**Kick-off: parcel sorting tilt-tray robot**

Dealers who fit out small parcel depots keep asking us for a sorter that can grow one unit at a time. We will build a low floor robot that carries one parcel across a sorting deck and tips it sideways off a tray into a chute. Chutes lie on both sides of its lane. Volume is 400 a year.

**Work**
- Parcels to 5 kg and 300 x 250 mm; 3 m/s laden.
- Tray tipped and level again within 1.5 s.
- The tray's edge must pass the robot's flank by at least 30 mm and clear the 33 mm chute kerb.
- Four hours' running, then a recharge within 20 minutes.

**Site**
- Cells are 600 mm square, each with a 50 mm floor code at its centre, read at full speed. The robot must turn on the spot inside its cell.
- Height with the tray level: 250 mm at most, to pass under the loading stations.
- Floor joints and dips to 4 mm; indoors, 5 to 40 °C, cardboard dust.
- The chargers exist: 29 V, 40 A, four flat blades at 66 and 108 mm above the floor, 39 mm each side of centre. Each needs an opening of 52 x 11 mm.

**People**
- Laden stop from 3 m/s within 2.5 m, also if the battery drops out.
- An emergency stop on the body, and a stop on touch at creeping speed.
- A closing tray may press a hand with 140 N at most, even with a parcel on it.
- One person lifts a robot off the deck: 25 kg at most.

**Money and shop**
Build cost €2,600; all tooling together €40,000. We are a sheet-metal and assembly shop with no welder to spare. Two fitters build the robots, so nothing may need shimming or drilling in place. Dealers must be able to swap the battery and fuses without removing the body.

The designer's answer:

## What the deck and the parcel ask

I budget 20 kg empty. A sum over the pieces comes nearer 22 kg, so I calculate with 27 kg laden. Stopping from 3 m/s at 2.25 m/s² takes 3² / (2 x 2.25) = 2.0 m and needs 27 x 2.25 = 61 N at the treads.

A 250 wide parcel can lie about 59 off the tray's middle. That is the load case for the tilt drive.

## Where the tray turns

| Hinge | At 45 degrees | Verdict |
|---|---|---|
| Under the tray's middle | Edge drops 204 x sin 45 = 144, so the hinge must stand 144 above a 170 high flank: 314 | Breaks the 250 limit |
| At the tray's edge, on top of the flank | The edge stays where it is | Misses the 30 overhang |
| Low, inside one flank | The edge swings outward as it drops | Chosen |

The hinge lies 129 to the right of centre and 77 above the floor. At full tilt the tray's low edge stands 249 from centre and 91 above the floor: 34 outside the bumper strip, and well over the kerb. The tray tips one way only; the robot turns round for chutes on the other side.

## Lifting 5 kg with a small motor

The parcel at its worst place and about 20 N of tray give 50 x 0.188 + 20 x 0.129 = 12 N m at the hinge. A gearmotor on the hinge would have to hold all of that. A crank of 48, a rod of 88 and a lever of 100 change the ratio. With the tray level, the rod passes 31 from the crank's axis and 70 from the hinge, so the crank needs 12 x 31/70 = 5.3 N m, and about 5.5 a few degrees further up. The 60 W, 50:1 gearmotor gives 8 rated and 16 peak.

The crank turns 113 degrees and reaches dead centre only at full tilt. At 360 deg/s that takes 0.31 s. Closing is held to 180 deg/s, 0.63 s, and to 1.5 N m, because of hands. Ramps come on top.

The rod drives the front lift arm, and a 22.2 tie bar turns the rear one. Each arm hangs on a shaft in a 6001 bearing. Its neck is curved about the hinge, radius 130 to 160, so it stays in its deck slot at every tilt and the gaps beside it stay under 10 mm. The level tray settles on rubber pads and needs no adjustment.

The carrier's rear cheek is clamped to its arm. The front cheek stands 1.2 clear and floats on two bushes, which takes up the scatter of bent sheet without shims.

## Keeping the driven wheels on the floor

Two 140 wheels on a 340 track turn at 410 rpm for 3 m/s. Four swivel casters carry the ends. With all axles rigid, a 4 mm dip would leave a driven wheel hanging, so the drives are sprung.

A swing arm 80 long, pivoted 60 above the floor, would shift 30 N x 60/80 = 23 N on or off its wheel whenever it drives or brakes. Instead, each drive slides on two upright 10 mm rods, so traction leaves the wheel's load alone. Travel is 4.5 upward and 7.5 downward. A dip under the wheel alone takes 4, but if the robot rocks on two casters toward a third that stands 4 low, a wheel in a dip on the other side needs about 4 + 4 x 170/224 = 7.0. The bushings fill the room under the gearboxes to within 0.4, so they have no buffer below. They come down on the guide feet only when the robot is lifted.

Two springs of 31.4 N and 23 N of the drive's own weight put 86 N on each tread. The stop then needs friction of 61/172 = 0.35, or 61/146 = 0.42 with both slides at their lower ends. Each wheel needs 61 x 0.07 / 2 = 2.1 N m; the 150 W, 7:1 gearmotor gives 3 rated and 6 peak. Stiffer springs would take load off the casters, which carry only about 216 - 172 = 44 N when the robot is empty, and it would pitch.

## Reading a 50 mm code at 3 m/s

The camera looks down at the turning centre from 64 above the floor and sees 120 x 97. A code is whole for 120 - 50 = 70 of travel, or 23 ms: two frames at 100 a second. A hood that is open only to the floor keeps the wheels' dust out. Lens and ring light have separate panes with crossed polarisers against glints, and both are wiped from below.

## Pieces, materials and processes

The tooling budget decides the covers. I expect an injection tool for a 500 long shell to use up the €40,000 alone. Forming needs only one-sided tools, and asks for draft (1.5 degrees on the shell) and routed openings. With no welder, the chassis is cut and bent sheet, screwed together.

| Pieces | Material | Process |
|---|---|---|
| Shell, tray | ABS | formed, routed |
| Base plate, drive slides, guide feet | steel, 3.04 | laser, holes reamed; slides bent |
| Uprights, caster brackets, tilt bracket | steel, 1.9 to 3.04 | laser, bent |
| Deck, shelf, tray carrier | aluminium 5052, 1.9 and 2.66 | laser; shelf and carrier bent |
| Lift arms | aluminium 6061, 7.94 | laser, reamed, tapped |
| Crank | S355, 15.88 | laser, keyway broached |
| Hinge shafts, bushes, spacers | stainless 303 | turned |
| Tie bar | aluminium 6061 bar | ends turned and tapped |
| Bearing blocks; contact block | aluminium 6061; acetal | milled |
| Wheel hubs, treads | aluminium 6061, TPU | turned; tread moulded on |
| Camera hood | ABS | moulded, small tool |

The mass limit puts deck, shelf and tray carrier in aluminium: a steel deck alone would add about 0.75 kg.

**Bought:** gearmotors, servo drives, casters, ball bushings, rods, rod ends, bearings, battery, camera, radar, bumper strip and switches.

## Current, charging and stopping

A 24 V, 10 Ah lithium iron phosphate pack holds 240 Wh, so four hours allow a mean of 60 W. At 40 A it refills in 15 minutes. Two copper plates, each behind two slots, are to meet the charger's blades.

The emergency stop and the bumper share one normally closed loop. It brakes the wheels into the battery and cuts off the tray's drive. If the battery drops out, a resistor across the wheel drive brakes instead.

No wire crosses the tray's hinge. Motor leads have slack at the slides, and CAN has its own plug series, so no bus lead fits a 12 V socket.

## Building and opening it

Modules drop onto 20 dowels in the base plate and are screwed into its 22 clinch nuts from above. Order: camera hood, casters, two sprung drives, the frame with shelf and lift arms, switch panel, tilt drive, contacts, deck strip, shell, emergency stop, battery, deck, tray. The rod is set on a gauge beforehand. The tie bar's screws are tightened once both arms sit in their bearings.

For service, the tray comes off and the deck lifts out through a 392 x 236 hatch. Battery, fuses and plugs are then in reach with the shell in place.

## Check against the brief

- **5 kg, 300 x 250:** met for drive and size. Crank 5.5 N m of 8 rated; the parcel fits the tray's flat. The carrier bends at the roots of its cheeks at every tip, so its life is to be tested.
- **3 m/s:** met on motor speed (3,000/7 = 429 rpm against 410).
- **Tilt cycle 1.5 s:** to be tested; 0.94 s plus ramps.
- **Overhang 30, kerb 33:** met, 34 and 91.
- **Four hours:** to be tested. **Recharge:** 15 minutes at full current, to be tested.
- **Charger blades:** met for the openings; 52 x 11 slots at the given places. Contact isn't shown: the copper lies about 23 behind the skin, and the blades' length has to be asked for.
- **Turning in a 600 cell:** met, 534 circle over the bumper.
- **Height 250:** met, under 218 at the tray's lips.
- **Dips of 4:** met under a driven wheel; to be tested where the casters stand at different heights too, which takes about 7.0 of the 7.5 downward travel.
- **Code reading:** to be tested. It must lie within 23 of the camera's line, and two frames leave little reserve.
- **Stop in 2.5 m:** to be tested. 2.0 m needs the friction above; without the battery I estimate 2.4 m, which is close.
- **Emergency stop:** met, a 40 mushroom on the left flank. **Stop on touch:** to be tested. One strip runs round the whole robot, since one at the front alone would leave the rear bare. It passes 25 below the openings for the charger's blades; whether the charger leaves it and the band under it 7 of room down there has to be measured on one. The strip is only 5 thick and protects only at a creep; at speed the radar must see people. It isn't in the stop loop, so a fence must keep them off the deck, its gate locked until the robots stand, and none may start while it is open. How the gate learns that they stand, and holds them there, has to be worked out.
- **Hand force 140 N:** missed with a parcel on the tray. One pinch is at the discharge skirt, 119 from the hinge. I estimate 65 N there, or 120 N with 5 kg at the tray's middle; 59 further out the parcel adds 50 x 59/119 = 25 N, which makes 145. A finger between the tray's end and the shell, above the hinge, meets about half that lever and so takes more. There is no sensing edge, only the torque limit and reopening when the tray lags. One round the shell's rim must reopen the tray at a touch, which asks a wider gap there. The force has to be tested, also with the drive cut off: the edge can't reopen the tray then, and the weight alone presses a finger at its end with about 12/0.06 = 200 N. The tray must then be kept from closing, yet lift by hand.
- **25 kg:** to be weighed; 20 budgeted, about 22 summed.
- **Indoor dust, 5 to 40 °C:** to be tested.
- **No shimming or drilling in place, no welding; battery and fuses through the hatch:** met.
- **€2,600 and €40,000, 400 a year:** not costed. Before release I need prices for tools and for made and bought parts, and the hours that two fitters take per robot. Formed covers, bent sheet and one drive module for both sides serve these aims.

No motor has a mechanical brake, so a robot without power can roll on a slope. Each wheel motor needs a spring-applied one; its length and mass have to be worked out.

Four changes stay open, and the model below has none of them: the gate's hold on the robots, the sensing edge, the hold on a tray without power, and the wheel motors' brakes. All four guard people and hold up its release.

design.py (build123d, millimetres) builds the pieces and their assembly, and ends with product, the parts list, where each made piece names the folder of its shop programs. Its other words: bodies: what moves as one, the first standing still; joins: how the copies of a body hold; joints: a tree, each at 0 in the pose drawn; stops: copies that meet at the end of a range; loops: pins that close a linkage; couples: gears, screws, belts and cables; rolls: how it runs on the floor; springs: their two ends; cables: drawn only; order: each copy with the way it comes from, and how far; show: about six seconds of the product at work; along: threaded on before the wire is fixed; carries: the load of its use; yearly: how many are made in a year; spec: the ratings, loads, sizes and flows of such a product; drives: what moves each axis; tools: tool points with their payload; unit: two parts of one bought reducer or screw. Part 1 of 3:

FILE: design.py
"""Tilt-tray parcel sorting robot. x forward, y left, z up; the origin is on the floor between the drive wheels."""
import functools
import math

from build123d import *


# ---------------------------------------------------------------- sizes
# Shell and band
LENGTH, WIDTH = 500, 416  # at the top of the band
END_R, CORNER_R, FLANK_R = 600, 155, 2000  # the three arcs of the plan
SKIRT_Z, BAND_H, BAND_T, BAND_GAP = 14, 20, 2, 6
DRAFT, SHELL_T, TOP_Z = 1.5, 3.4, 187  # the formed wall runs from about 5 at the foot to 1.6 in the raised ends, and no fit depends on it; drawn even
RAMP_Y, RAMP_FOOT, RAMP_Z = -118, -176, 170  # the top falls away toward the discharge flank
HUMP_H, HUMP_Y, HUMP_FULL, HUMP_ENDS = 21, 15, 45, 150  # each raised end: height, middle, half widths at top and foot
FLAT_X, HATCH_X, HATCH_Y, HATCH_R = 200, 196, (-108, 128), 60
SLOT_L, SLOT_W, SLOT_Y, SLOT_Z = 52, 11, 39, (66, 108)
BUMPER_T, BUMPER_GAP, BUMPER_LEAD_Z, LEAD_NOTCH = 5, 2, 26, 8
# The foot is routed to size inside, and four blocks bonded in that seat stand on the base plate
SEAT_INSET, SHELL_BLOCK, SHELL_BLOCK_TURN, SHELL_SCREW_IN = 2.6, (20, 36, 12.7), 58, 12

# Tray
TRAY_T, TRAY_Z, TRAY_GAP = 3.2, 201, 2
DISH_X, DISH_Y, DISH_R = 195, 187, 122  # its flat
LIP_H, LIP_FULL, LIP_ENDS = 17, 45, 145
RIB_X, RIB_L, RIB_W, RIB_H, RIB_SLOPE, RIB_R = (-160, -98, 0, 98, 160), 250, 24, 2.5, 30, 12
PAD_T, PAD_SIZE, PAD_OFF = 6.35, (30, 40), 8  # under the tray
TILT = 23

# Sheet gauges, and the clearance hole and tap drill of each thread
G16, G14, G13, G12, G11, PLATE_8, PLATE_16 = 1.52, 1.9, 2.28, 2.66, 3.04, 7.94, 15.88
CLEAR = {3: 3.4, 4: 4.5, 5: 5.5, 8: 8.5}
PITCH = {3: 0.5, 4: 0.7, 5: 0.8, 8: 1.25}
CORE = {3: 2.5, 4: 3.3, 5: 4.2, 8: 6.8}
CLINCH = {3: (4.2, 6.3, 1.5), 4: (5.4, 7.9, 2), 5: (6.4, 8.7, 2)}  # self-clinching nuts: hole, body and height
DOWEL_D, DOWEL_L, DOWEL_SEAT, DOWEL_HOLE = 5, 8, 4.98, 5.2  # ISO 2338: tight in the base plate, free in what it locates
STANDOFF_D, STANDOFF_H, BOARD_T = 4.2, 10, 1.6

# Chassis: each module drops onto dowels in the base plate and is screwed from above
BASE_TOP, BASE_INSET = SKIRT_Z + G11, 4.6
UPRIGHT_X, UPRIGHT_Y, FOOT_Y, FOOT_W, FLANGE_W = 76, 152, 72, 33, 20
UPRIGHT_DOWEL, UPRIGHT_SCREWS = (63, 0), [(51, y) for y in (-62, 62)]  # the driver passes beside the shelf and through its grommets
WINDOW_AT, WINDOW = (113, 157), (56, 28)  # the harness passes each upright here
REST_AT, REST_H = (62, 70), 5
CARRIER_TOP = TRAY_Z - TRAY_T - PAD_T
DECK_TOP = CARRIER_TOP - G12 - REST_H
DECK_Z, DECK_GAP, DECK_SEAM = DECK_TOP - G14, 2, 0.5  # the deck lifts out through the shell's hatch at any tilt; the strip under the lift arms' necks stays
STRIP_SCREW, *DECK_SCREWS = FLANGE_NUTS = [(UPRIGHT_X - 11, y) for y in (-88, -48, 108)]

# Main switch and emergency stop: on a panel of the chassis, in two ports in the rear of the left flank; the mushroom stands proud of the skin
PANEL_X, PANEL_Y, PANEL_Z, PANEL_SCREWS = -106, 188, (63, 168), [(138, z) for z in (83, 105)]
SWITCH_Z, SWITCH_CUT, SWITCH_L, SWITCH_PORT = 80, (36, 19), 40, (48, 28)
BUTTON_Z, BUTTON_D, BUTTON_L, MUSHROOM, BUTTON_PORT = 136, 22, 32, (40, 20.5), 60
COLLAR_D, COLLAR_SCREWS, BUTTON_NUT_ROOM = 56, [(0, -24), (0, 24)], 31

# Drive wheels
WHEEL_D, WHEEL_W, TRACK, TREAD_T = 140, 30, 340, 6
AXLE_Z, GEAR_Y = WHEEL_D / 2, 142
HUB_BOSS, HUB_BOSS_R, HUB_L, HUB_RIM, HUB_FILLET = 8, 14, 22, 6, 1
HUB_HOLES, HUB_HOLE_R, HUB_HOLE_D = 6, 38, 25
# Each drive slides on two upright rods, so traction doesn't change its wheel's load: 2 x 31.4 N of spring and 23 N of its own weight. More would let the empty robot
# pitch on its casters. The drives' steepest ramp, 2.25 m/s2, asks a friction of 0.35 of the laden robot's treads
GUIDE_X, GUIDE_Y, GUIDE_D, GUIDE_HEAD_ROOM, TRAVEL, DROP = 44, 126, 10, 11, 4.5, 7.5  # travel up and down
GUIDE_SPIGOT, BUSH_FLOAT = (7, 2.5), 19.5  # the rods stand in reamed holes; one bushing has a reamed seat, and the other follows its rod in a wider hole
GUIDE_FOOT, GUIDE_SCREW_X, GUIDE_DOWEL, SLIDE_X = (156, 32), 70, (58, 10), 64  # the dowels stand inward of the rods, clear of the bushings' screws
BUSH_D, BUSH_L, BUSH_PILOT, BUSH_FLANGE, BUSH_PITCH, BUSH_SEAT = 19, 55, 6, (40, 25, 6), 29, 1.9  # LMHP10L
BUFFER_D, BUFFER_T, CAP_D, WASHER_T = 18, 2, 25, 1.5
SPRING_D, SPRING_WIRE, SPRING_FREE, SPRING_COILS = 24, 1.6, 86.5, 7
GUIDE_Z, GUIDE_L = BASE_TOP + G11, BUSH_L + DROP + TRAVEL + BUFFER_T
BUSH_Z = GUIDE_Z + DROP + BUSH_PILOT  # the underside of its flange
SPRING_Z = BUSH_Z + BUSH_FLANGE[2]
SPRING_L = GUIDE_Z + GUIDE_L - SPRING_Z

# Gearmotors: gearbox, motor and encoder as diameter and length; pilot, bolt circle; shaft, its collar, the spacer on that and its length; key width and length
WHEEL_UNIT = dict(gearbox=(60, 54), motor=(60, 40), encoder=(40, 12), pilot=50, circle=70, shaft=14, collar=5, spacer=0, reach=26.5, key=(5, 18), ratio=7, lead=180)
TILT_UNIT = dict(gearbox=(60, 55), motor=(57, 38), encoder=(40, 11), pilot=40, circle=52, shaft=14, collar=5, spacer=4.5, reach=24.5, key=(5, 14), ratio=50, lead=0)

# Casters
CASTER_AT, CASTER_H, CASTER_D, CASTER_TRAIL, CASTER_HOLES, CASTER_PLATE = (148, 112), 68, 50, 18, 38, 2.5
HAT_HALF, HAT_FOOT, HAT_Y = 47, 19, (-40, 27)
HAT_SCREW_X, HAT_SCREW_Y, HAT_DOWEL_PITCH = HAT_HALF + 12.5, -8, 40
HAT_SCREWS, HAT_DOWELS = [(s * HAT_SCREW_X, HAT_SCREW_Y) for s in (1, -1)], [(HAT_SCREW_X, HAT_SCREW_Y + s * HAT_DOWEL_PITCH / 2) for s in (1, -1)]
STRAP_SCREW_Y = -32

# Tilt linkage. The crank reaches a dead centre only at full tilt. The tray settles on its pads with nothing to adjust, and without power it lifts by hand.
HINGE_Y, HINGE_Z, STROKE = -129, 77, 45
CRANK_AT, CRANK, ROD, LEVER = (-2, 56), 48, 88, 100
# Each lift arm rises through the deck as a neck curved about the hinge, which fills its slot at every tilt and so has no edge to shear with
NECK_R, NECK_GAP, NECK_TIP, ARM_FOOT, ARM_LEAD = (130, 160), 3, (76, 118), -18, 2
# The carrier's rear cheek is clamped to its arm. The front one stands clear and floats on two bushes, which takes up the scatter of bends and plates
FORK_PLAY, CHEEK_END, CARRIER_TURNS, CARRIER_BUSH = 1.2, 30, (42, 35), (5.2, 8, 5)
ROOT_R = (6, 12)  # each cheek leaves the carrier's plate between two round reliefs, the larger on the side that overhangs
# The tie bar turns the rear lift arm. Its ends are relieved, so that three screws clamp each on its rim once the arms have found their bearings
TIE_R, TIE_AT, TIE_D, TIE_CIRCLE, TIE_RELIEF = 80, 30, 22.225, 12, (18, 0.5)
BEARING, BLOCK_T, BLOCK_R, BLOCK_SCREWS = (12, 28, 8), 10, 19, [(-12, 22), (12, 22)]  # 6001
BEARING_SEAT = BEARING[1] - 0.02  # N7
LIFT_X = UPRIGHT_X + 6
SPACER, SPACER_L, BALL_W, ROD_END_L, ROD_STUD_L = (8.2, 12), 4, 12, 36, 45
ROD_X = LIFT_X + PLATE_8 + SPACER_L + BALL_W / 2
CRANK_X, CRANK_HUB, CRANK_SPACER = ROD_X + BALL_W / 2 + SPACER_L, 16, (14.5, 20)
MOUNT_X, MOUNT_Y, MOUNT_Z, MOUNT_END = CRANK_X + PLATE_16 + TILT_UNIT["spacer"] + TILT_UNIT["collar"] - G11, 64, 116, 226
MOUNT_SCREWS, MOUNT_DOWELS = ([(MOUNT_X - 12, s * y) for s in (-1, 1)] for y in (50, 32))
GUARD_X, GUARD_Z, GUARD_TAB, GUARD_SCREWS, DRIVER_HOLE = 95, (26, 125), 19, [(y, 38) for y in (-53, 53)], 11
SENSOR_R, SENSOR_GAP, SENSOR_L = 39, 1, 45
TRAY_SCREWS = [(x, y) for x in (-120, 120) for y in (-80, 100)]

# Electrics
BATTERY_X, BATTERY, BATTERY_FEET, FOAM_T, STRAP_W = -147, (90, 124, 140), (62, 92), 6, 24  # 6 clear of the casters' swing and the lift arm's screws; it lifts out through the hatch
BATTERY_OUT, BATTERY_DATA = (32, 78), (25, 100)  # its sockets: along and up
CHARGE_X, CHARGE_PORT = -26, (20, 16, 18)
CONTACT_X, CONTACT_BLOCK, CONTACT, CONTACT_Z, CONTACT_SEAT = -224.5, (14, 140, 106), (56, 64), 87, 1.5
CONTACT_PITCH, HEAD_ROOM, EAR, EAR_SCREW_Y, BLOCK_DOWEL_Y = 19, 11, (17, 10), 80, 55
INLINE_AT, INLINE = (125, 143), (9, 26, 7)  # the bumper's plug, under the shell's top with its mouth at the hatch
CLIP, CLIP_TURN, CLIP_Z, ADHESIVE = (10, 10, 6), 12, (60, 140), 0.1  # hold the bumper's lead to the shell's wall
SHELF_Z, SHELF_Y, SHELF_SCREWS = 112, (-46, 150), [(y, 124) for y in (-15, 66)]
GROMMET_AT, GROMMET_D = (52, 62), 26
# The camera looks down a hood that is open to the floor and shut to the wheel bay. It sees 120 x 97 of floor, so a 50 code is whole within 23 of the line
# and for 70 of travel, two frames at 3 m/s. The ring light lies behind the lens's front, outside its tube; their two panes are crossed polarisers, which
# put out the floor's glints, and both face down and are wiped from below.
CAMERA, CAMERA_HOLES, LENS_L, LENS_D = (29, 30), 20, 18, (16, 18)
SIGHT, HOOD_TOP, HOOD_T, ROOF_T, HOOD_EAR, HOOD_FIX = (94, 76, 6), (55, 51, 8), 2.4, 3, (44, 112, 3), (13, 49)
LENS_TUBE, BAFFLE, LED_RING, LED_GROOVE, SPOKE_W, BOSS_D, MOULD_DRAFT = (20, 25), (28, 4), 19, (15.5, 23), 2.5, 9, 1
PANE_D, PANE_FLAT, PANE_T, PANE_PLAY, LENS_SEAL = 24, 11.2, 2, 0.3, (18.5, 34)
ROOF_Z, TUBE_TOP = SHELF_Z - CAMERA[1] - LENS_L - 1.5, SHELF_Z - CAMERA[1] - FOAM_T * 3 / 4
AERIAL_AT, AERIAL, RADIO_AT, RADIO_SOCKET = (0, 158), (35, 9, 0.3), (-25, -14), (-6, 6, 2.5)  # the aerial lies under the shell's top, above the chassis and 25 clear of metal
SERVO_Y, SERVO, SERVO_HOLES = 120, (124, 60, 26), (100, 40)
SERVO_POWER, SERVO_STOP, SERVO_LINK, TILT_SERVO_STOP = (22, -20), (-43, -6), (50, -6), (25, 14)  # the sockets in their tops
TILT_SERVO_AT, TILT_SERVO, TILT_SERVO_HOLES = (113, 103), (66, 54, 26), [(y, z) for y in (-24, 24) for z in (-20, 0)]
RADAR_Z, RADAR, RADAR_HOLES = 138, (40, 26, 8), 28
# Boards: middle, size, screw pattern; and their sockets: kind and place on the board
POWER_AT, POWER, POWER_HOLES, POWER_PROPS = (0, 1), (140, 90), (130, 80), [(-35, -14), (39, 30)]
CONTROL_AT, CONTROL, CONTROL_HOLES = (178, 0), (82, 104), (68, 94)
LIGHT, LIGHT_HOLES, LIGHT_BORE, LIGHT_Z = (76, 62), (62, 52), LENS_TUBE[1] + 0.8, ROOF_Z + ROOF_T
POWER_PLUGS = {"J1": ("XT90", -4, 20), "J2": ("XT60", SERVO_POWER[0], 24), "J3": ("XT30", 46, 14), "J4": ("XH5", -27, 38), "J5": ("XH2", -62, 28), "J6": ("XH3", -62, 18),
               "J7": ("XH3", SERVO_STOP[0], 38), "J8": ("XH3", -54.5, 38)}
# CAN has a series of its own, so no lead of the bus fits a socket that carries 12 V
CONTROL_PLUGS = {"J1": ("XH5", -30, 38), "J2": ("PH3", -16, 38), "J3": ("XH4", 12, 38), "J4": ("XH2", 25, 38), "J5": ("PH3", 32, 24),
                 "J6": ("XH3", -2, 38), "J7": ("XH3", -2, -44), "J8": ("XH4", 30, -10)}
LIGHT_PLUG = (-33, 0)
PLUGS = {"XT60": (16, 8.2, 21), "XT30": (10.2, 5.2, 20), "PH3": (7.9, 4.5, 8), **{f"XH{n}": (2.4 + 2.5 * n, 5.8, 10) for n in (2, 3, 4, 5)}}  # mated pairs
XT90, XT90_TAIL = (21, 49, 10.5), 4  # this pair lies on the board, and ends so far behind its pins
POWER_PINS = {"XT90": (10.9, 3.8), "XT60": (7.2, 4.5), "XT30": (5, 1.8)}  # pitch and hole


# ---------------------------------------------------------------- places that follow from the sizes
def polar(r, angle, about=(0, 0)):
    return about[0] + r * math.cos(math.radians(angle)), about[1] + r * math.sin(math.radians(angle))


def heading(a, b):
    return math.degrees(math.atan2(b[1] - a[1], b[0] - a[0]))


def meet(a, ra, b, rb):
    """Where circles about a and b cross, to the left of a-b."""
    span = math.dist(a, b)
    return polar(ra, heading(a, b) + math.degrees(math.acos((ra**2 + span**2 - rb**2) / (2 * ra * span))), a)


def grid(size, about=(0, 0)):
    return [(about[0] + i * size[0] / 2, about[1] + j * size[1] / 2) for i in (-1, 1) for j in (-1, 1)]


def both_ends(points):
    return [(s * x, y) for s in (1, -1) for x, y in points]


def both_sides(points):
    return [(x, s * y) for s in (1, -1) for x, y in points]


def bolts(unit):
    return [polar(unit["circle"] / 2, 45 + 90 * k) for k in range(4)]


END_C, FLANK_C = (LENGTH / 2 - END_R, 0), (0, WIDTH / 2 - FLANK_R)
CORNER_C = meet(END_C, END_R - CORNER_R, FLANK_C, FLANK_R - CORNER_R)
END_TURN, FLANK_TURN = heading(END_C, CORNER_C), heading(FLANK_C, CORNER_C)
PLAN = [(END_C, END_R, 0, END_TURN), (CORNER_C, CORNER_R, END_TURN, FLANK_TURN), (FLANK_C, FLANK_R, FLANK_TURN, 90)]  # a quarter: centre, radius, from, to

HINGE = (HINGE_Y, HINGE_Z)
FULL_PIN = meet(HINGE, LEVER, CRANK_AT, CRANK + ROD)
LEVER_AT = heading(HINGE, FULL_PIN) - STROKE
LEVER_PIN = polar(LEVER, LEVER_AT + TILT, HINGE)
CRANK_PIN = meet(LEVER_PIN, ROD, CRANK_AT, CRANK)
CRANK_TURN = heading(CRANK_AT, CRANK_PIN)
HOME, FULL = (heading(CRANK_AT, p) - CRANK_TURN for p in (meet(polar(LEVER, LEVER_AT, HINGE), ROD, CRANK_AT, CRANK), FULL_PIN))
SENSORS = [polar(SENSOR_R, CRANK_TURN + way, CRANK_AT) for way in (HOME, FULL)]
TIE = polar(TIE_R, TIE_AT)
TIE_TURNS = (0, 120, 240)
TIE_SCREWS = [polar(TIE_CIRCLE / 2, TIE_AT + turn, TIE) for turn in TIE_TURNS]
NECK_MID, ARM_TOP = sum(NECK_R) / 2, CARRIER_TOP - G12 - HINGE_Z
CARRIER_SCREWS = [polar(NECK_MID, turn) for turn in CARRIER_TURNS]
TILT_SERVO_SCREWS = [(TILT_SERVO_AT[0] + y, TILT_SERVO_AT[1] + z) for y, z in TILT_SERVO_HOLES]
SLOTS = [(y, z) for z in SLOT_Z for y in (-SLOT_Y, SLOT_Y)]
CASTERS = both_sides(both_ends([CASTER_AT]))
CASTER_SCREWS = [p for c in CASTERS for p in grid([CASTER_HOLES] * 2, c)]
HAT_FEET, HAT_PINS = ([(x + math.copysign(1, y) * dx, y + math.copysign(1, y) * dy) for x, y in CASTERS for dx, dy in points] for points in (HAT_SCREWS, HAT_DOWELS))
GUIDE_RODS, GUIDE_SCREWS, GUIDE_DOWELS = (both_sides(both_ends([(x, GUIDE_Y - y)])) for x, y in ((GUIDE_X, 0), (GUIDE_SCREW_X, 0), GUIDE_DOWEL))
BUSH_SCREWS = [(x + s * BUSH_PITCH / 2, y) for x, y in GUIDE_RODS for s in (1, -1)]
BLOCK_X = CONTACT_X + CONTACT_SEAT - CONTACT_BLOCK[0] / 2
EAR_SCREWS = both_sides([(BLOCK_X, EAR_SCREW_Y)])
HOOD_SCREWS, HOOD_DOWELS = ([(s * way * HOOD_FIX[0], s * HOOD_FIX[1]) for s in (1, -1)] for way in (1, -1))
BASE_NUTS = [*HAT_FEET, *GUIDE_SCREWS, *both_ends(UPRIGHT_SCREWS), *MOUNT_SCREWS, *EAR_SCREWS, *HOOD_SCREWS]
DOWELS = [*HAT_PINS, *GUIDE_DOWELS, *both_ends([UPRIGHT_DOWEL]), *MOUNT_DOWELS, *both_sides([(BLOCK_X, BLOCK_DOWEL_Y)]), *HOOD_DOWELS]
SHELL_SCREW_R, SEAT_TOP = CORNER_R - SEAT_INSET - SHELL_SCREW_IN, BASE_TOP + SHELL_BLOCK[2]
SHELL_SCREWS = both_sides(both_ends([polar(SHELL_SCREW_R, SHELL_BLOCK_TURN, CORNER_C)]))
POWER_SUPPORTS = [*grid(POWER_HOLES), *POWER_PROPS]
POWER_SCREWS = [(POWER_AT[0] + x, POWER_AT[1] + y) for x, y in POWER_SUPPORTS]
STRAP_Y, STRAP_TOP = CASTER_AT[1] + STRAP_SCREW_Y, BASE_TOP + BATTERY[2] + FOAM_T * 2 / 3


# ---------------------------------------------------------------- outlines and features that pieces share
def rounded(corners):
    """A face from corners (x, y) or (x, y, radius)."""
    ends = []
    for k, corner in enumerate(corners):
        at, r = Vector(*corner[:2]), corner[2] if len(corner) > 2 else 0
        u, v = ((Vector(*corners[i % len(corners)][:2]) - at).normalized() for i in (k - 1, k + 1))
        half = math.radians(u.get_angle(v)) / 2
        ends.append([at + u * (r / math.tan(half)), at + (u + v).normalized() * (r / math.sin(half) - r), at + v * (r / math.tan(half))] if r else [at])
    edges = [Edge.make_three_point_arc(*e) for e in ends if len(e) == 3]
    edges += [Edge.make_line(a[-1], b[0]) for a, b in zip(ends, ends[1:] + ends[:1]) if (a[-1] - b[0]).length > 1e-6]
    face = Face(Wire.combine(edges)[0])
    return face if face.normal_at().Z > 0 else -face


def folded(path, t):
    """The section of a sheet t thick that lies to the left of a square path, bent at one thickness inside."""
    points = [Vector(*p) for p in path]
    ways = [(b - a).normalized() for a, b in zip(points, points[1:])]
    lefts = [Vector(-w.Y, w.X) * t for w in ways]
    near, far = [path[0]], [tuple(points[0] + lefts[0])[:2]]
    for k in range(1, len(path) - 1):
        turns_left = ways[k - 1].cross(ways[k]).Z > 0
        near.append((*path[k], 2 * t if turns_left else t))
        far.append((*tuple(points[k] + lefts[k - 1] + lefts[k])[:2], t if turns_left else 2 * t))
    return rounded([*near, path[-1], tuple(points[-1] + lefts[-1])[:2], *far[::-1]])


def holes(plane, points, d, depth):
    """Holes in the piece being built, square to a plane and as deep to each side of it."""
    with Locations(*[plane.location * Pos(*p) for p in points]):
        Hole(d / 2, depth)


def tapped(plane, points, size, depth):
    """Blind threads, drilled three pitches deeper."""
    holes(plane, points, size, depth)
    holes(plane, points, CORE[size], depth + 3 * PITCH[size])


def turned(profile):
    """A piece revolved about z from corners (radius, z)."""
    with BuildPart() as piece:
        with BuildSketch(Plane.XZ):
            add(rounded(profile))
        revolve(axis=Axis.Z)
    return piece.part


def tube(bore, d, length):
    return turned([(bore / 2, 0), (d / 2, 0), (d / 2, length), (bore / 2, length)])


def plan(inset):
    """The plan's outline, moved inward."""
    with BuildSketch() as outline:
        with BuildLine():
            for c, r, a, b in PLAN:
                CenterArc(c, r - inset, a, b - a)
            mirror(about=Plane.XZ)
            mirror(about=Plane.YZ)
        make_face()
    return outline.sketch


UP, DOWN = (Align.CENTER, Align.CENTER, Align.MIN), (Align.CENTER, Align.CENTER, Align.MAX)


# ---------------------------------------------------------------- skin: sections lofted round the plan
def stations(count=20):
    """Even steps round the front half of the plan, from the right flank to the left: x, y and the outward direction."""
    runs = [r * math.radians(b - a) for _, r, a, b in PLAN]
    quarter = []
    for k in range(count + 1):
        s = sum(runs) * k / count
        for (c, r, a, b), run in zip(PLAN, runs):
            if s <= run + 1e-6:
                quarter.append((*polar(r, way := a + (b - a) * s / run, c), way))
                break
            s -= run
    return [(x, -y, -way) for x, y, way in quarter[:0:-1]] + quarter


def ease(v, full, none):
    t = min(max((v - none) / (full - none), 0), 1)
    return t * t * (3 - 2 * t)


def lean(z):
    """How far the drafted wall stands inside the plan at height z."""
    return (z - SKIRT_Z - BAND_H) * math.tan(math.radians(DRAFT))


def reach(station, half_x, y0, y1, r):
    """How far inward from a station a rounded rectangle begins."""
    lo, hi = 0, CORNER_R
    while hi - lo > 1e-4:
        x, y = polar(-(d := (lo + hi) / 2), station[2], station)
        inside = math.hypot(max(x - half_x + r, 0), max(y - y1 + r, y0 + r - y, 0)) < r
        lo, hi = (lo, d) if inside else (d, hi)
    return hi


def rim_at(y):
    """The shell's rim: its height without the raised end, that end's rise, and how far the wall has rolled inward there."""
    return (RAMP_Z + (TOP_Z - RAMP_Z) * ease(y, RAMP_Y + 18, RAMP_FOOT), HUMP_H * ease(abs(y - HUMP_Y), HUMP_FULL, HUMP_ENDS),
            18 * ease(y, -50, RAMP_FOOT) - 13 * ease(y, WIDTH / 2 - 10, 60))


def shell_row(station, down_to=SKIRT_Z):
    """The shell's section at a station: corners as (inset, height, blend before, blend after)."""
    rim, rise, roll = rim_at(station[1])
    knee, foot = rim - 6 - 0.4 * roll, 30 + 0.6 * rise
    flat = max(reach(station, FLAT_X, RAMP_Y, HATCH_Y[1] + 10, HATCH_R + 10), foot + 11)
    return [(lean(down_to), down_to), (lean(knee), knee, 8, None), (lean(rim) + 6 + roll, rim + rise, None, None),
            (foot, rim + (TOP_Z - rim) * 0.1, None, 4), (flat, TOP_Z, 3, 3), (flat + 36, TOP_Z)]


def tray_row(station, down_to=None):
    """The tray's section at a station. Its edge follows the shell's rim, and a lip rises at each end."""
    rim, rise, roll = rim_at(station[1])
    lip = ease(abs(station[1] - HUMP_Y), LIP_FULL, LIP_ENDS)
    edge, inset, slope = rim + 0.8 * rise + TRAY_GAP, lean(rim) + 1.15 * roll, math.tan(math.radians(4))
    crest, dish = TRAY_Z + LIP_H * lip, reach(station, DISH_X, -DISH_Y, DISH_Y, DISH_R)
    knee, low = edge + 0.6 * (crest - edge), down_to or edge
    return [(inset + (low - edge) * slope, low), (inset + (knee - edge) * slope, knee, 0.5 * (knee - edge), None),
            (inset + (dish - inset) * (0.65 - 0.3 * lip), crest, None, None), (dish + 3, TRAY_Z, None, 6), (dish + 14, TRAY_Z)]


def blended(row, wall=0):
    """A row's lines and blends as lists of points, moved inward by wall. A blend of None runs to the middle of its side."""
    corners = [Vector(*c[:2]) for c in row]
    ways = [(b - a).normalized() for a, b in zip(corners, corners[1:])]
    moves = [Vector(w.Y, -w.X) * wall for w in ways]
    runs, last = [], corners[0] + Vector(wall / ways[0].Y, 0)
    for k in range(1, len(row) - 1):
        before, after = row[k][2:]
        start = ((corners[k - 1] + corners[k]) / 2 if before is None else corners[k] - ways[k - 1] * before) + moves[k - 1]
        end = ((corners[k + 1] + corners[k]) / 2 if after is None else corners[k] + ways[k] * after) + moves[k]
        if before is not None:
            runs.append([last, start])
        runs.append([start, corners[k] + (moves[k - 1] + moves[k]) / (1 + ways[k - 1].dot(ways[k])), end])
        last = end
    return runs + [[last, corners[-1] + moves[-1]]]


def upright_wire(station, runs):
    at = lambda p: Vector(*polar(-p.X, station[2], station), p.Y)
    return Wire([Edge.make_line(*map(at, run)) if len(run) == 2 else Edge.make_bezier(*map(at, run)) for run in runs])


def wall_section(station, row, wall):
    outer, inner = blended(row), [run[::-1] for run in blended(row, wall)[::-1]]
    return upright_wire(station, [*outer, [outer[-1][-1], inner[0][0]], *inner, [inner[-1][-1], outer[0][0]]])


def capped(wires):
    """The solid that open sections enclose when lofted round both halves of the plan and closed by a level face at each free edge."""
    half = Shell.make_loft(wires)
    free = [e for e in half.edges() if sum(e in f.edges() for f in half.faces()) == 1 and e.bounding_box().max.X > 1]
    return Solid(Shell([*half.faces(), *half.mirror(Plane.YZ).faces(), *(Face(Wire([e, e.mirror(Plane.YZ)])) for e in free)])).fix()


def rib(x, wall=0):
    """A bead along y on the tray's flat, moved inward by wall."""
    grow = 2 * (0.5 / math.tan(math.radians(RIB_SLOPE)) - wall * math.tan(math.radians(RIB_SLOPE / 2)))
    with BuildPart() as bead:
        with BuildSketch(Plane.XY.offset(TRAY_Z - wall - 0.5)):
            with Locations((x, 0)):
                SlotOverall(RIB_L + grow, RIB_W + grow, rotation=90)
        extrude(amount=RIB_H + 0.5, taper=90 - RIB_SLOPE)
        fillet(bead.edges().group_by(Axis.Z)[-1], RIB_R - wall)
    return bead.part


def hatch(inset=0):
    x, y0, y1 = HATCH_X - inset, HATCH_Y[0] + inset, HATCH_Y[1] - inset
    return rounded([(*corner, HATCH_R - inset) for corner in ((-x, y0), (x, y0), (x, y1), (-x, y1))])


def ports():
    """The openings for the main switch and the emergency stop, in x and z"""
    return [(Pos(PANEL_X, SWITCH_Z) * RectangleRounded(*SWITCH_PORT, 8, mode=Mode.PRIVATE)).face(), (Pos(PANEL_X, BUTTON_Z) * Circle(BUTTON_PORT / 2, mode=Mode.PRIVATE)).face()]


def make_shell():
    half = Solid.make_loft([wall_section(s, shell_row(s), SHELL_T) for s in stations()])
    seat, openings = plan(SEAT_INSET), [Plane.XZ.offset(-WIDTH / 2) * port for port in ports()]
    with BuildPart() as shell:
        add([half, half.mirror(Plane.YZ)])
        extrude(Plane.XY.offset(TOP_Z) * hatch(), 10, both=True, mode=Mode.SUBTRACT)
        with BuildSketch(Plane.YZ.offset(-LENGTH / 2)):  # the charger's blades enter here
            with Locations(*SLOTS):
                SlotOverall(SLOT_L, SLOT_W)
        extrude(amount=15, both=True, mode=Mode.SUBTRACT)
        extrude(seat, SEAT_TOP, dir=(0, 0, 1), mode=Mode.SUBTRACT)
        with Locations((LENGTH / 2, 0)):  # the bumper's lead is laid in from below
            Box(16, LEAD_NOTCH, SEAT_TOP, align=UP, mode=Mode.SUBTRACT)
        extrude(openings, 25, dir=(0, -1, 0), mode=Mode.SUBTRACT)
    return shell.part


def make_shell_block():
    """About its screw, with x outward."""
    deep, wide, high = SHELL_BLOCK
    with BuildPart() as block:
        with BuildSketch():
            with Locations((SHELL_SCREW_IN, 0)):
                RectangleRounded(2 * deep, wide, 4)
            with Locations((-SHELL_SCREW_R, 0)):
                Circle(CORNER_R - SEAT_INSET, mode=Mode.INTERSECT)
        extrude(amount=high)
        holes(Plane.XY, [(0, 0)], 6, high)
    return block.part


def make_tray():
    sections = []
    for s in stations():
        outer, inner = blended(tray_row(s)), blended(tray_row(s), TRAY_T)
        sections.append(upright_wire(s, [*(run[::-1] for run in inner[::-1]), [inner[0][0], outer[0][0]], *outer]))
    with BuildPart() as tray:
        add(capped(sections))
        add([rib(x) for x in RIB_X])  # the parcel slides on these
        add([rib(x, TRAY_T) for x in RIB_X], mode=Mode.SUBTRACT)
    return tray.part


def make_band():
    with BuildPart() as band:
        extrude(plan(-BAND_T), BAND_H, dir=(0, 0, 1))
        extrude(plan(0), BAND_H, dir=(0, 0, 1), mode=Mode.SUBTRACT)
        with Locations((LENGTH / 2, 0)):  # its ends lie behind the bumper
            Box(10, BAND_GAP, BAND_H, align=UP, mode=Mode.SUBTRACT)
    return band.part


def make_bumper():
    with BuildPart() as bumper:
        extrude(plan(-BAND_T - BUMPER_T), BAND_H + 1, dir=(0, 0, 1))
        extrude(plan(-BAND_T), BAND_H + 1, dir=(0, 0, 1), mode=Mode.SUBTRACT)
        with Locations((0, WIDTH / 2)):  # its ends meet on the left flank
            Box(BUMPER_GAP, 30, BAND_H + 1, align=UP, mode=Mode.SUBTRACT)
        fillet(bumper.edges().filter_by(GeomType.CIRCLE).filter_by(lambda e: any(abs(e.radius - r - BAND_T - BUMPER_T) < 0.01 for r in (END_R, CORNER_R, FLANK_R))), 2.5)
    return bumper.part


def slot_ends(inner, outer):
    """Where the deck clears what moves between two radii about the hinge."""
    return [HINGE_Y + math.sqrt(r**2 - (z - HINGE_Z) ** 2) for r, z in ((inner - NECK_GAP, DECK_TOP), (outer + NECK_GAP, DECK_Z))]


SLOT_X = [LIFT_X - DECK_GAP, *(LIFT_X + PLATE_8 + width + DECK_GAP for width in (FORK_PLAY + G12, CARRIER_BUSH[2] + 2.75))]  # beside the neck, the cheek and the screws' heads


def make_deck():
    """Its notch takes the strip, and ends in a slot for each lift arm"""
    (inner, outer, wide), (near, far), heads = SLOT_X, slot_ends(*NECK_R), slot_ends(NECK_MID - 4, NECK_MID + 4)
    notch = [(outer, HATCH_Y[0]), (outer, heads[0]), (wide, heads[0], 2), (wide, heads[1], 2), (outer, heads[1]), (outer, far, 2), (inner, far, 2), (inner, near + DECK_SEAM, 2)]
    with BuildPart() as deck:
        with BuildSketch():
            add(hatch(DECK_GAP))
            add(rounded(notch + [(-p[0], *p[1:]) for p in notch[::-1]]), mode=Mode.SUBTRACT)
        extrude(amount=G14)
        holes(Plane.XY, both_ends(DECK_SCREWS), CLEAR[4], 3)
    return deck.part


def make_deck_strip():
    """Closes the deck's slots under the necks"""
    edge = HATCH_Y[0] + DECK_GAP
    with BuildPart() as strip:
        with BuildSketch():
            with Locations((0, edge)):
                RectangleRounded(2 * (SLOT_X[1] - DECK_SEAM), slot_ends(*NECK_R)[0] - edge, 2, align=(Align.CENTER, Align.MIN))
        extrude(amount=G14)
        holes(Plane.XY, both_ends([STRIP_SCREW]), CLEAR[4], 3)
    return strip.part


# ---------------------------------------------------------------- chassis
def make_base_plate():
    with BuildPart() as base:
        with BuildSketch():
            add(plan(BASE_INSET))
            with Locations(*both_sides([(0, TRACK / 2 + WHEEL_W)])):  # open to the flanks, where the wheels come off
                RectangleRounded(114, 3 * WHEEL_W + 8, 5, mode=Mode.SUBTRACT)
            RectangleRounded(*SIGHT, mode=Mode.SUBTRACT)
        extrude(amount=G11, dir=(0, 0, 1))
        holes(Plane.XY, CASTERS, 2 * HAT_HALF - 4, 4)
        holes(Plane.XY, grid(BATTERY_FEET, (BATTERY_X, 0)), 14.5, 4)
        holes(Plane.XY, GUIDE_RODS, GUIDE_HEAD_ROOM, 4)
        holes(Plane.XY, BASE_NUTS, CLINCH[5][0], 4)
        holes(Plane.XY, DOWELS, DOWEL_SEAT, 4)
        holes(Plane.XY, SHELL_SCREWS, CLEAR[5], 4)
    return base.part


def upright(end):
    """The front (1) or rear (-1) upright: foot and deck flange inward, and a slot whose ends stop the tie bar on overtravel."""
    web, low, high = Plane.YZ.offset(UPRIGHT_X), BASE_TOP + 2 * G14, DECK_Z - 2 * G14
    with BuildPart() as piece:
        extrude(Plane.XZ * folded([(UPRIGHT_X - FLANGE_W, DECK_Z - G14), (UPRIGHT_X, DECK_Z - G14), (UPRIGHT_X, BASE_TOP + G14), (UPRIGHT_X - FOOT_W, BASE_TOP + G14)], G14), UPRIGHT_Y, both=True)
        with BuildSketch(web):
            add(rounded([(-FOOT_Y, 0), (FOOT_Y, 0), (FOOT_Y, low + 10, 4), (UPRIGHT_Y, 72, 8), (UPRIGHT_Y, TOP_Z), (RAMP_Y + 8, TOP_Z), (RAMP_Y + 8, high - 4, 3),
                         (-UPRIGHT_Y, 166, 8), (-UPRIGHT_Y, 56, 8), (-FOOT_Y, low + 10, 4)]))
            SlotArc(Edge.make_circle(TIE_R, Plane(origin=HINGE), TIE_AT, TIE_AT + STROKE), TIE_D + 3, mode=Mode.SUBTRACT)
            with Locations(WINDOW_AT):
                RectangleRounded(*WINDOW, 8, mode=Mode.SUBTRACT)
            with Locations((8, 68)):
                RectangleRounded(110, 52, 12, mode=Mode.SUBTRACT)
        extrude(amount=FOOT_W + 1, both=True, mode=Mode.INTERSECT)
        holes(web, [HINGE], 20, 3)
        holes(web, [(HINGE_Y + y, HINGE_Z + z) for y, z in BLOCK_SCREWS], CLEAR[5], 3)
        holes(web, SHELF_SCREWS + TILT_SERVO_SCREWS * (end > 0), CLEAR[4], 3)
        holes(Plane.XY.offset(BASE_TOP), UPRIGHT_SCREWS, CLEAR[5] + 0.5, 3)
        with BuildSketch(Plane.XY.offset(BASE_TOP)):  # a slot, which leaves the uprights' distance to the shelf
            with Locations(UPRIGHT_DOWEL):
                SlotOverall(DOWEL_HOLE + 0.6, DOWEL_HOLE)
            RectangleRounded(SIGHT[0] + 14, SIGHT[1] + 14, SIGHT[2])  # clears the camera's hood
        extrude(amount=G14, mode=Mode.SUBTRACT)
        holes(Plane.XY.offset(DECK_Z), FLANGE_NUTS, CLINCH[4][0], 3)
        if end < 0:
            holes(web, PANEL_SCREWS, CLINCH[4][0], 3)
            mirror(about=Plane.YZ, mode=Mode.REPLACE)
    return piece.part


def make_front_upright():
    return upright(1)


def make_rear_upright():
    return upright(-1)


def make_switch_panel():
    back, (low, high), inner = -UPRIGHT_X - G14, PANEL_Z, PANEL_SCREWS[0][0] - 10
    face = Plane.XZ.offset(-PANEL_Y)
    with BuildPart() as panel:
        extrude(Plane.XY.offset(low) * folded([(back, inner), (back, PANEL_Y), (PANEL_X - 24, PANEL_Y)], G13), high - low, dir=(0, 0, 1))
        extrude(Plane.YZ * rounded([(inner, low, 4), (PANEL_Y, low), (PANEL_Y, high), (UPRIGHT_Y + 6, high, 4), (inner, PANEL_SCREWS[1][1] + 9, 4)]), -LENGTH / 2, mode=Mode.INTERSECT)
        with BuildSketch(face):
            with Locations((PANEL_X, SWITCH_Z)):
                Rectangle(*SWITCH_CUT)
        extrude(amount=G13, mode=Mode.SUBTRACT)
        holes(face, [(PANEL_X, BUTTON_Z)], BUTTON_NUT_ROOM, 3)
        holes(face, [(PANEL_X + x, BUTTON_Z + z) for x, z in COLLAR_SCREWS], CLINCH[3][0], 3)
        holes(Plane.YZ.offset(back), PANEL_SCREWS, CLEAR[4], 3)
    return panel.part


def make_button_collar():
    """The emergency stop's yellow ground. It carries the button in through the shell's port."""
    with BuildPart() as collar:
        Cylinder(COLLAR_D / 2, G16, align=UP)
        Hole(BUTTON_D / 2 + 0.2)
        holes(Plane.XY, COLLAR_SCREWS, CLEAR[3], 3)
    return collar.part


def make_shelf():
    top = SHELF_SCREWS[0][1] + 8
    with BuildPart() as shelf:
        extrude(Plane.XZ.offset(-SHELF_Y[0]) * folded([(-UPRIGHT_X, top), (-UPRIGHT_X, SHELF_Z), (UPRIGHT_X, SHELF_Z), (UPRIGHT_X, top)], G14), SHELF_Y[1] - SHELF_Y[0], dir=(0, 1, 0))
        floor = Plane.XY.offset(SHELF_Z)
        holes(floor, both_ends([GROMMET_AT]), GROMMET_D, 3)
        holes(floor, POWER_SCREWS, STANDOFF_D, 3)
        holes(floor, grid([CAMERA_HOLES] * 2), CLEAR[3], 3)
        holes(floor, grid(SERVO_HOLES, (0, SERVO_Y)), CLEAR[4], 3)
        holes(Plane.YZ, SHELF_SCREWS, CLINCH[4][0], UPRIGHT_X + 1)
    return shelf.part


def make_caster_bracket():
    leg, foot = HAT_HALF, HAT_HALF + G13 + HAT_FOOT
    with BuildPart() as hat:
        extrude(Plane.XZ * folded([(-foot, BASE_TOP), (-leg, BASE_TOP), (-leg, CASTER_H), (leg, CASTER_H), (leg, BASE_TOP), (foot, BASE_TOP)], G13), 50, both=True)
        extrude(rounded([(-foot, HAT_Y[0], 4), (foot, HAT_Y[0], 4), (foot, HAT_Y[1], 12), (-foot, HAT_Y[1], 12)]), 2 * CASTER_H, mode=Mode.INTERSECT)
        holes(Plane.XY.offset(BASE_TOP), HAT_SCREWS, CLEAR[5] + 0.5, 3)
        holes(Plane.XY.offset(BASE_TOP), HAT_DOWELS, DOWEL_HOLE, 3)
        holes(Plane.XY.offset(CASTER_H), [*grid([CASTER_HOLES] * 2), (0, STRAP_SCREW_Y)], CLINCH[5][0], 3)
    return hat.part


def make_caster_plate():
    with BuildPart() as plate:
        with BuildSketch(Plane.XY.offset(CASTER_H)):
            RectangleRounded(50, 50, 5)
        extrude(amount=-CASTER_PLATE)
        add(turned([(0, 66), (19, 66), (19, 61, 2), (5, 61), (5, 57.3), (8, 57.3), (8, 55), (0, 55)]))  # race and kingpin
        holes(Plane.XY.offset(CASTER_H), grid([CASTER_HOLES] * 2), CLEAR[5], 3)
    return plate.part


def make_caster_fork():
    axle = (-CASTER_TRAIL, CASTER_D / 2)
    with BuildPart() as fork:
        extrude(Plane.XZ * rounded([(14, 60.9), (-24, 60.9), (axle[0] - 9, axle[1] - 8, 7), (axle[0] + 6, axle[1] - 8, 7), (14, 54)]), 13.5, both=True)
        with Locations((0, 0, 57.4)):
            Box(80, 22, 50, align=DOWN, mode=Mode.SUBTRACT)
            Cylinder(18, 3.5, align=UP)
        holes(Plane.XY.offset(59), [(0, 0)], 10.2, 3)
        with BuildSketch(Plane.XZ):
            with Locations(axle):
                Circle(3)
        extrude(amount=14, both=True)
    return fork.part


def make_caster_wheel():
    r = CASTER_D / 2
    return turned([(3.05, -10.8), (7, -10.8), (7, -7), (18, -7), (19, -10), (r, -10, 4), (r, 10, 4), (19, 10), (18, 7), (7, 7), (7, 10.8), (3.05, 10.8)])


# ---------------------------------------------------------------- gearmotors: shaft along +z from the flange
def make_gearbox(unit):
    d, length = unit["gearbox"]
    with BuildPart() as case:
        Cylinder(d / 2 - 1, length, align=DOWN)
        for z in (0, 10 - length):
            with BuildSketch(Plane.XY.offset(z)):
                RectangleRounded(d, d, 5) if unit["circle"] > d else Circle(d / 2)
            extrude(amount=-10)
        Cylinder(unit["pilot"] / 2, 3, align=UP)
        holes(Plane.XY, [(0, 0)], unit["shaft"] + 3.1, 2 * length)
        with Locations((0, 0, -14)):
            Cylinder(d / 2 - 7, length - 20, align=DOWN, mode=Mode.SUBTRACT)
        holes(Plane.XY, bolts(unit), 5, 10)
    return case.part


def make_output(unit):
    """Planet carrier and output shaft, with a DIN 6885 keyseat."""
    (d, length), r, (key, key_l) = unit["gearbox"], unit["shaft"] / 2, unit["key"]
    with BuildPart() as shaft:
        add(turned([(0, -24), (5.1, -24), (5.1, 6.2 - length), (d / 2 - 7.5, 6.2 - length), (d / 2 - 7.5, -14.1), (r + 1.5, -14.1), (r + 1.5, unit["collar"]),
                    (r - 0.01, unit["collar"]), (r - 0.01, unit["reach"] - 0.5), (r - 0.5, unit["reach"]), (0, unit["reach"])]))
        with BuildSketch(Plane.YZ.offset(r - 0.6 * key)):
            with Locations((0, (unit["collar"] + unit["spacer"] + unit["reach"]) / 2)):
                SlotOverall(key_l, key, rotation=90)
        extrude(amount=key, mode=Mode.SUBTRACT)
        holes(Plane.XY.offset(unit["reach"]), [(0, 0)], 5, 13)
    return shaft.part


def make_key(unit):
    key, key_l = unit["key"]
    with BuildPart() as piece:
        with BuildSketch(Plane.YZ.offset(unit["shaft"] / 2 - 0.6 * key)):
            with Locations((0, (unit["collar"] + unit["spacer"] + unit["reach"]) / 2)):
                SlotOverall(key_l, key, rotation=90)
        extrude(amount=key)
    return piece.part


def make_stator(unit):
    (d, length), front = unit["motor"], -unit["gearbox"][1]
    with BuildPart() as motor:
        add(turned([(4.05, front), (d / 2, front), (d / 2, front - length, 2), (4.05, front - length), (4.05, front - length + 7), (15.5, front - length + 7), (15.5, front - 7), (4.05, front - 7)]))
        with Locations(Location((d / 2 - 2, 0, front - 26), (0, 90, 0))):
            Cylinder(5, 4, align=UP)
    return motor.part


def make_rotor(unit):
    """Magnets, shaft and sun pinion."""
    front = -unit["gearbox"][1]
    back = front - unit["motor"][1]
    return turned([(0, -25), (5, -25), (5, front + 7), (4, front + 7), (4, front - 7.1), (15, front - 7.1), (15, back + 7.1), (4, back + 7.1), (4, back - 7), (0, back - 7)])


def make_encoder(unit):
    (d, length), front = unit["encoder"], -unit["gearbox"][1] - unit["motor"][1]
    with BuildPart() as encoder:
        add(turned([(4.5, front), (d / 2, front), (d / 2, front - length, 1.5), (0, front - length), (0, front - 8), (4.5, front - 8)]))
        with Locations(Rot(0, 0, unit["lead"]) * Location((d / 2 - 2, 0, front - 6), (0, 90, 0))):
            Cylinder(3.5, 5, align=UP)
    return encoder.part


def keyway(unit):
    """Width of a DIN 6885 hub keyway, and its depth from the axis."""
    return unit["key"][0] + 0.02, unit["shaft"] / 2 + 0.4 * unit["key"][0] + 0.25


# ---------------------------------------------------------------- wheels
HUB_R, HUB_W = WHEEL_D / 2 - TREAD_T, HUB_BOSS + WHEEL_W
GROOVE = (HUB_BOSS + WHEEL_W / 2 - 2.5, HUB_BOSS + WHEEL_W / 2 + 2.5)  # locates the tread, and a knurl beside it drives it
HUB_HOLE_AT = [polar(HUB_HOLE_R, 360 * k / HUB_HOLES + 30) for k in range(HUB_HOLES)]

def make_wheel_hub():
    bore, dish = WHEEL_UNIT["shaft"] / 2, HUB_R - HUB_RIM
    with BuildPart() as hub:
        add(turned([(bore + 0.5, 0), (HUB_BOSS_R - 0.5, 0), (HUB_BOSS_R, 0.5), (HUB_BOSS_R, HUB_BOSS, HUB_FILLET), (HUB_R, HUB_BOSS),
                    (HUB_R, GROOVE[0]), (HUB_R - 1, GROOVE[0]), (HUB_R - 1, GROOVE[1]), (HUB_R, GROOVE[1]),
                    (HUB_R, HUB_W), (dish + 0.5, HUB_W), (dish, HUB_W - 0.5), (dish, HUB_L, HUB_FILLET), (bore, HUB_L), (bore, 0.5)]))
        holes(Plane.XY, HUB_HOLE_AT, HUB_HOLE_D, HUB_W)
        Box(*keyway(WHEEL_UNIT)[::-1], HUB_L, align=(Align.MIN, Align.CENTER, Align.MIN), mode=Mode.SUBTRACT)
    return hub.part


def make_tread():
    r, middle = WHEEL_D / 2, HUB_BOSS + WHEEL_W / 2
    return turned([(HUB_R, HUB_BOSS), (r - 0.3, HUB_BOSS, 2.5), (r, middle), (r - 0.3, HUB_W, 2.5), (HUB_R, HUB_W), (HUB_R, GROOVE[1]), (HUB_R - 1, GROOVE[1]), (HUB_R - 1, GROOVE[0]), (HUB_R, GROOVE[0])])


def make_drive_slide():
    """About the middle between its rods: an angle whose cheek carries the gearbox and whose floor carries the ball bushings."""
    inner, face, top = -GUIDE_FOOT[1] / 2, GEAR_Y - GUIDE_Y, AXLE_Z + 34
    floor, cheek = Plane.XY.offset(BUSH_Z), Plane.XZ.offset(-face)
    side = [(SLIDE_X, 0), (SLIDE_X, BUSH_Z + 20, 5), (33, top, 7)]
    with BuildPart() as slide:
        extrude(Plane.YZ * folded([(inner, BUSH_Z - G11), (face + G11, BUSH_Z - G11), (face + G11, top)], G11), SLIDE_X, both=True)
        extrude(Plane.XZ * rounded(side + [(-p[0], *p[1:]) for p in side[::-1]]), GUIDE_FOOT[1], both=True, mode=Mode.INTERSECT)
        holes(cheek, [(0, AXLE_Z)], WHEEL_UNIT["pilot"] + 0.3, 4)
        holes(cheek, [(x, AXLE_Z + z) for x, z in bolts(WHEEL_UNIT)], CLEAR[5], 4)
        holes(floor, [(GUIDE_X, 0)], BUSH_D, 4)
        holes(floor, [(-GUIDE_X, 0)], BUSH_FLOAT, 4)
        holes(floor, both_ends([(GUIDE_X + s * BUSH_PITCH / 2, 0) for s in (1, -1)]), 4, 4)
    return slide.part


def make_guide_foot():
    with BuildPart() as foot:
        with BuildSketch():
            RectangleRounded(*GUIDE_FOOT, 4)
        extrude(amount=G11)
        for x, y, d in ((GUIDE_X, 0, GUIDE_SPIGOT[0]), (GUIDE_DOWEL[0], -GUIDE_DOWEL[1], DOWEL_HOLE), (GUIDE_SCREW_X, 0, CLEAR[5])):
            holes(Plane.XY, both_ends([(x, y)]), d, 4)
    return foot.part


def make_guide_rod():
    """On its shoulder. Its spigot is g6 in the foot's H7."""
    r, spigot, end = GUIDE_D / 2, GUIDE_SPIGOT[0] / 2 - 0.01, -GUIDE_SPIGOT[1]
    with BuildPart() as rod:
        add(turned([(0, end), (spigot - 0.3, end), (spigot, end + 0.3), (spigot, 0), (r - 0.2, 0), (r, 0.2), (r, GUIDE_L - 0.5), (r - 0.5, GUIDE_L), (0, GUIDE_L)]))
        for z in (end, GUIDE_L):
            holes(Plane.XY.offset(z), [(0, 0)], 5, 12)
    return rod.part


def make_ball_bushing():
    """On the underside of its flange. Its pilot centres it in the slide, and its body guides the spring."""
    long, wide, high = BUSH_FLANGE
    screws = both_ends([(BUSH_PITCH / 2, 0)])
    with BuildPart() as bush:
        with BuildSketch():
            Circle(long / 2)
            Rectangle(long, wide, mode=Mode.INTERSECT)
        extrude(amount=high)
        with Locations((0, 0, -BUSH_PILOT)):
            Cylinder(BUSH_D / 2 - 0.02, BUSH_L, align=UP)
        holes(Plane.XY, [(0, 0)], GUIDE_D + 0.04, BUSH_L)
        holes(Plane.XY, screws, CLEAR[4], high)
        holes(Plane.XY.offset(high), screws, 7.5, high - BUSH_SEAT)
    return bush.part


def make_spring():
    return tube(SPRING_D - 2 * SPRING_WIRE, SPRING_D, SPRING_L)


def make_buffer():
    return tube(GUIDE_D - 0.6, BUFFER_D, BUFFER_T)  # stretched over the rod


# ---------------------------------------------------------------- tilt linkage
def block_outline():
    return rounded([(-BLOCK_R, -BLOCK_R, BLOCK_R), (BLOCK_R, -BLOCK_R, BLOCK_R), (BLOCK_R, BLOCK_R + 11, 6), (-BLOCK_R, BLOCK_R + 11, 6)])


def make_bearing_block():
    seat = BEARING_SEAT / 2
    with BuildPart() as block:
        extrude(block_outline(), -BLOCK_T)
        add(turned([(0, 0), (seat + 0.5, 0), (seat, -0.5), (seat, -BEARING[2]), (seat - 2, -BEARING[2]), (seat - 2, -BLOCK_T), (0, -BLOCK_T)]), mode=Mode.SUBTRACT)
        holes(Plane.XY, BLOCK_SCREWS, 5, BLOCK_T)
    return block.part


JOURNAL, COLLAR_L = BEARING[0] / 2, LIFT_X - UPRIGHT_X
SHAFT_PROFILE = [(0, COLLAR_L + 7.8), (JOURNAL - 0.5, COLLAR_L + 7.8), (JOURNAL + 0.02, COLLAR_L + 6.8), (JOURNAL + 0.02, COLLAR_L), (8, COLLAR_L), (8, 0),
                 (JOURNAL + 0.005, 0), (JOURNAL + 0.005, -8), (JOURNAL - 0.5, -9), (0, -9)]


def make_hinge_shaft():
    return turned(SHAFT_PROFILE)


def neck(low, top):
    """The lift arm's neck about the hinge, between two heights."""
    with BuildSketch() as band:
        Circle(NECK_R[1])
        Circle(NECK_R[0], mode=Mode.SUBTRACT)
        with Locations((NECK_TIP[0], low)):
            Rectangle(NECK_R[1], top - low, align=Align.MIN, mode=Mode.INTERSECT)
    return band.sketch


def make_lift_arm():
    """About the hinge. All but its neck stays under the deck. The carrier lies on its top, whose chamfers lead the fork in."""
    band = neck(ARM_FOOT, ARM_TOP)
    with BuildPart() as arm:
        with BuildSketch() as side:
            add([band, rounded([(-16, ARM_FOOT, 14), (141, ARM_FOOT), (96, 48, 15), (66, 56, 20), (-16, 12, 14)])])
            fillet(side.vertices().sort_by(Axis.X)[-2:], 5)
        extrude(amount=PLATE_8)
        with BuildSketch(Plane.YZ):
            with Locations((ARM_TOP, 0), (ARM_TOP, PLATE_8)):
                RegularPolygon(ARM_LEAD, 4)
        extrude(amount=NECK_R[1], mode=Mode.SUBTRACT)
        holes(Plane.XY, [(0, 0)], BEARING[0], 9)
        holes(Plane.XY, TIE_SCREWS, CLEAR[5], 9)
        holes(Plane.XY, [polar(LEVER, LEVER_AT)], 8, 9)
        holes(Plane.XY, CARRIER_SCREWS, 5, 9)
    return arm.part


TIE_HOLES, TIE_FLOOR, TIE_THREAD = [polar(TIE_CIRCLE / 2, turn) for turn in TIE_TURNS], LIFT_X - TIE_RELIEF[1], 14


def make_tie_bar():
    with BuildPart() as bar:
        Cylinder(TIE_D / 2, 2 * LIFT_X)
        for end in (-1, 1):
            holes(Plane.XY.offset(end * LIFT_X), [(0, 0)], *TIE_RELIEF)
            tapped(Plane.XY.offset(end * TIE_FLOOR), TIE_HOLES, 5, TIE_THREAD)
    return bar.part


def make_tray_carrier():
    """Its two cheeks follow the lift arms' necks."""
    rear, front, (x, y0), y1 = -LIFT_X - PLATE_8, LIFT_X + PLATE_8 + FORK_PLAY, TRAY_SCREWS[2], TRAY_SCREWS[3][1]
    (near, far), notch, side, band = (HINGE_Y + u for u in NECK_TIP), LIFT_X + 4, Plane.YZ.shift_origin((0, *HINGE)), neck(0, ARM_TOP - G12 - 1)
    small, large = ROOT_R
    root = [(notch - small, y0 + 14, small), (notch - small, near, small), (notch, near), (notch, far), (notch - large, far, large), (notch - large, far + 2 * large, large)]
    wing = [(x + 18, y0 - 12, 5), (x + 18, y0 + 14, 5), *root, (x + 18, y1 - 14, 5), (x + 18, y1 + 12, 5), (80, y1 + 12, 8), (56, 84, 8)]
    with BuildPart() as carrier:
        extrude(Plane.XZ.offset(-near) * folded([(rear, HINGE_Z), (rear, CARRIER_TOP - G12), (front, CARRIER_TOP - G12), (front, HINGE_Z)], G12), NECK_R[1], dir=(0, 1, 0))
        with BuildSketch(side) as cheek:
            add(band)
            add(rounded([(0, 0), (2 * NECK_R[1], 0), polar(2 * NECK_R[1], CHEEK_END)]), mode=Mode.SUBTRACT)
            fillet(cheek.vertices().sort_by(Axis.Y)[:2], 8)
            with Locations((NECK_TIP[0], ARM_TOP - G12 - 1.5)):
                Rectangle(far - near, 4 * G12, align=Align.MIN)
        extrude(amount=2 * LIFT_X, both=True, mode=Mode.INTERSECT)
        extrude(Plane.XY.offset(CARRIER_TOP) * rounded(wing + [(-p[0], *p[1:]) for p in wing[::-1]]), -G12)
        with BuildSketch(Plane.XY.offset(CARRIER_TOP)):
            with Locations((0, 25)):
                RectangleRounded(70, 70, 15)
        extrude(amount=-G12, mode=Mode.SUBTRACT)
        holes(Plane.XY.offset(CARRIER_TOP), TRAY_SCREWS, CLEAR[5], 3)
        holes(side.offset(rear), CARRIER_SCREWS, CLEAR[5] + 0.5, 3)
        holes(side.offset(front), CARRIER_SCREWS, CARRIER_BUSH[1] + 0.5, 3)
    return carrier.part


def make_carrier_bush():
    return tube(*CARRIER_BUSH)


def make_tray_pad():
    with BuildPart() as pad:
        with BuildSketch():
            with Locations((PAD_OFF, 0)):
                RectangleRounded(*PAD_SIZE, 4)
        extrude(amount=PAD_T)
        holes(Plane.XY, [(0, 0)], 6, PAD_T)
    return pad.part


def make_crank():
    with BuildPart() as crank:
        extrude(rounded([(-CRANK_HUB, -CRANK_HUB - 1, CRANK_HUB - 1), (CRANK + 10, -9.5, 9), (CRANK + 10, 9.5, 9), (-CRANK_HUB, CRANK_HUB + 1, CRANK_HUB - 1)]), PLATE_16)
        holes(Plane.XY, [(0, 0)], TILT_UNIT["shaft"], PLATE_16)
        holes(Plane.XY, [(CRANK, 0)], 8, PLATE_16)
        Box(*keyway(TILT_UNIT)[::-1], PLATE_16, align=(Align.MIN, Align.CENTER, Align.MIN), mode=Mode.SUBTRACT)
    return crank.part


def make_crank_spacer():
    """The end screw clamps the crank on it, which sets the sensors' gap. The shaft ends 0.9 inside the crank, so the washer bears on the thinnest plate too."""
    return tube(*CRANK_SPACER, TILT_UNIT["spacer"])


def make_crank_guard():
    """A hood over the crank, notched for the rod, with two tabs that lie on the tilt bracket."""
    (low, top), edge = GUARD_Z, MOUNT_X - 2 * G16
    with BuildPart() as guard:
        extrude(Plane.YZ.offset(GUARD_X) * folded([(MOUNT_Y, low), (MOUNT_Y, top), (-MOUNT_Y, top), (-MOUNT_Y, low)], G16), edge - GUARD_X, dir=(1, 0, 0))
        tab = extrude(Plane.XY.offset(low) * folded([(MOUNT_X, MOUNT_Y - GUARD_TAB), (MOUNT_X, MOUNT_Y), (GUARD_X, MOUNT_Y)], G16), 24, dir=(0, 0, 1))
        mirror(tab, about=Plane.XZ)
        extrude(Plane.XY.offset(top) * rounded([(LIFT_X, -MOUNT_Y - 1), (CRANK_X + 2, -MOUNT_Y - 1), (CRANK_X + 2, 12, 3), (LIFT_X, 12)]), -6, mode=Mode.SUBTRACT)
        holes(Plane.YZ.offset(MOUNT_X), GUARD_SCREWS, CLINCH[4][0], 3)
        holes(Plane.XY.offset(top), MOUNT_SCREWS, DRIVER_HOLE, 3)
    return guard.part
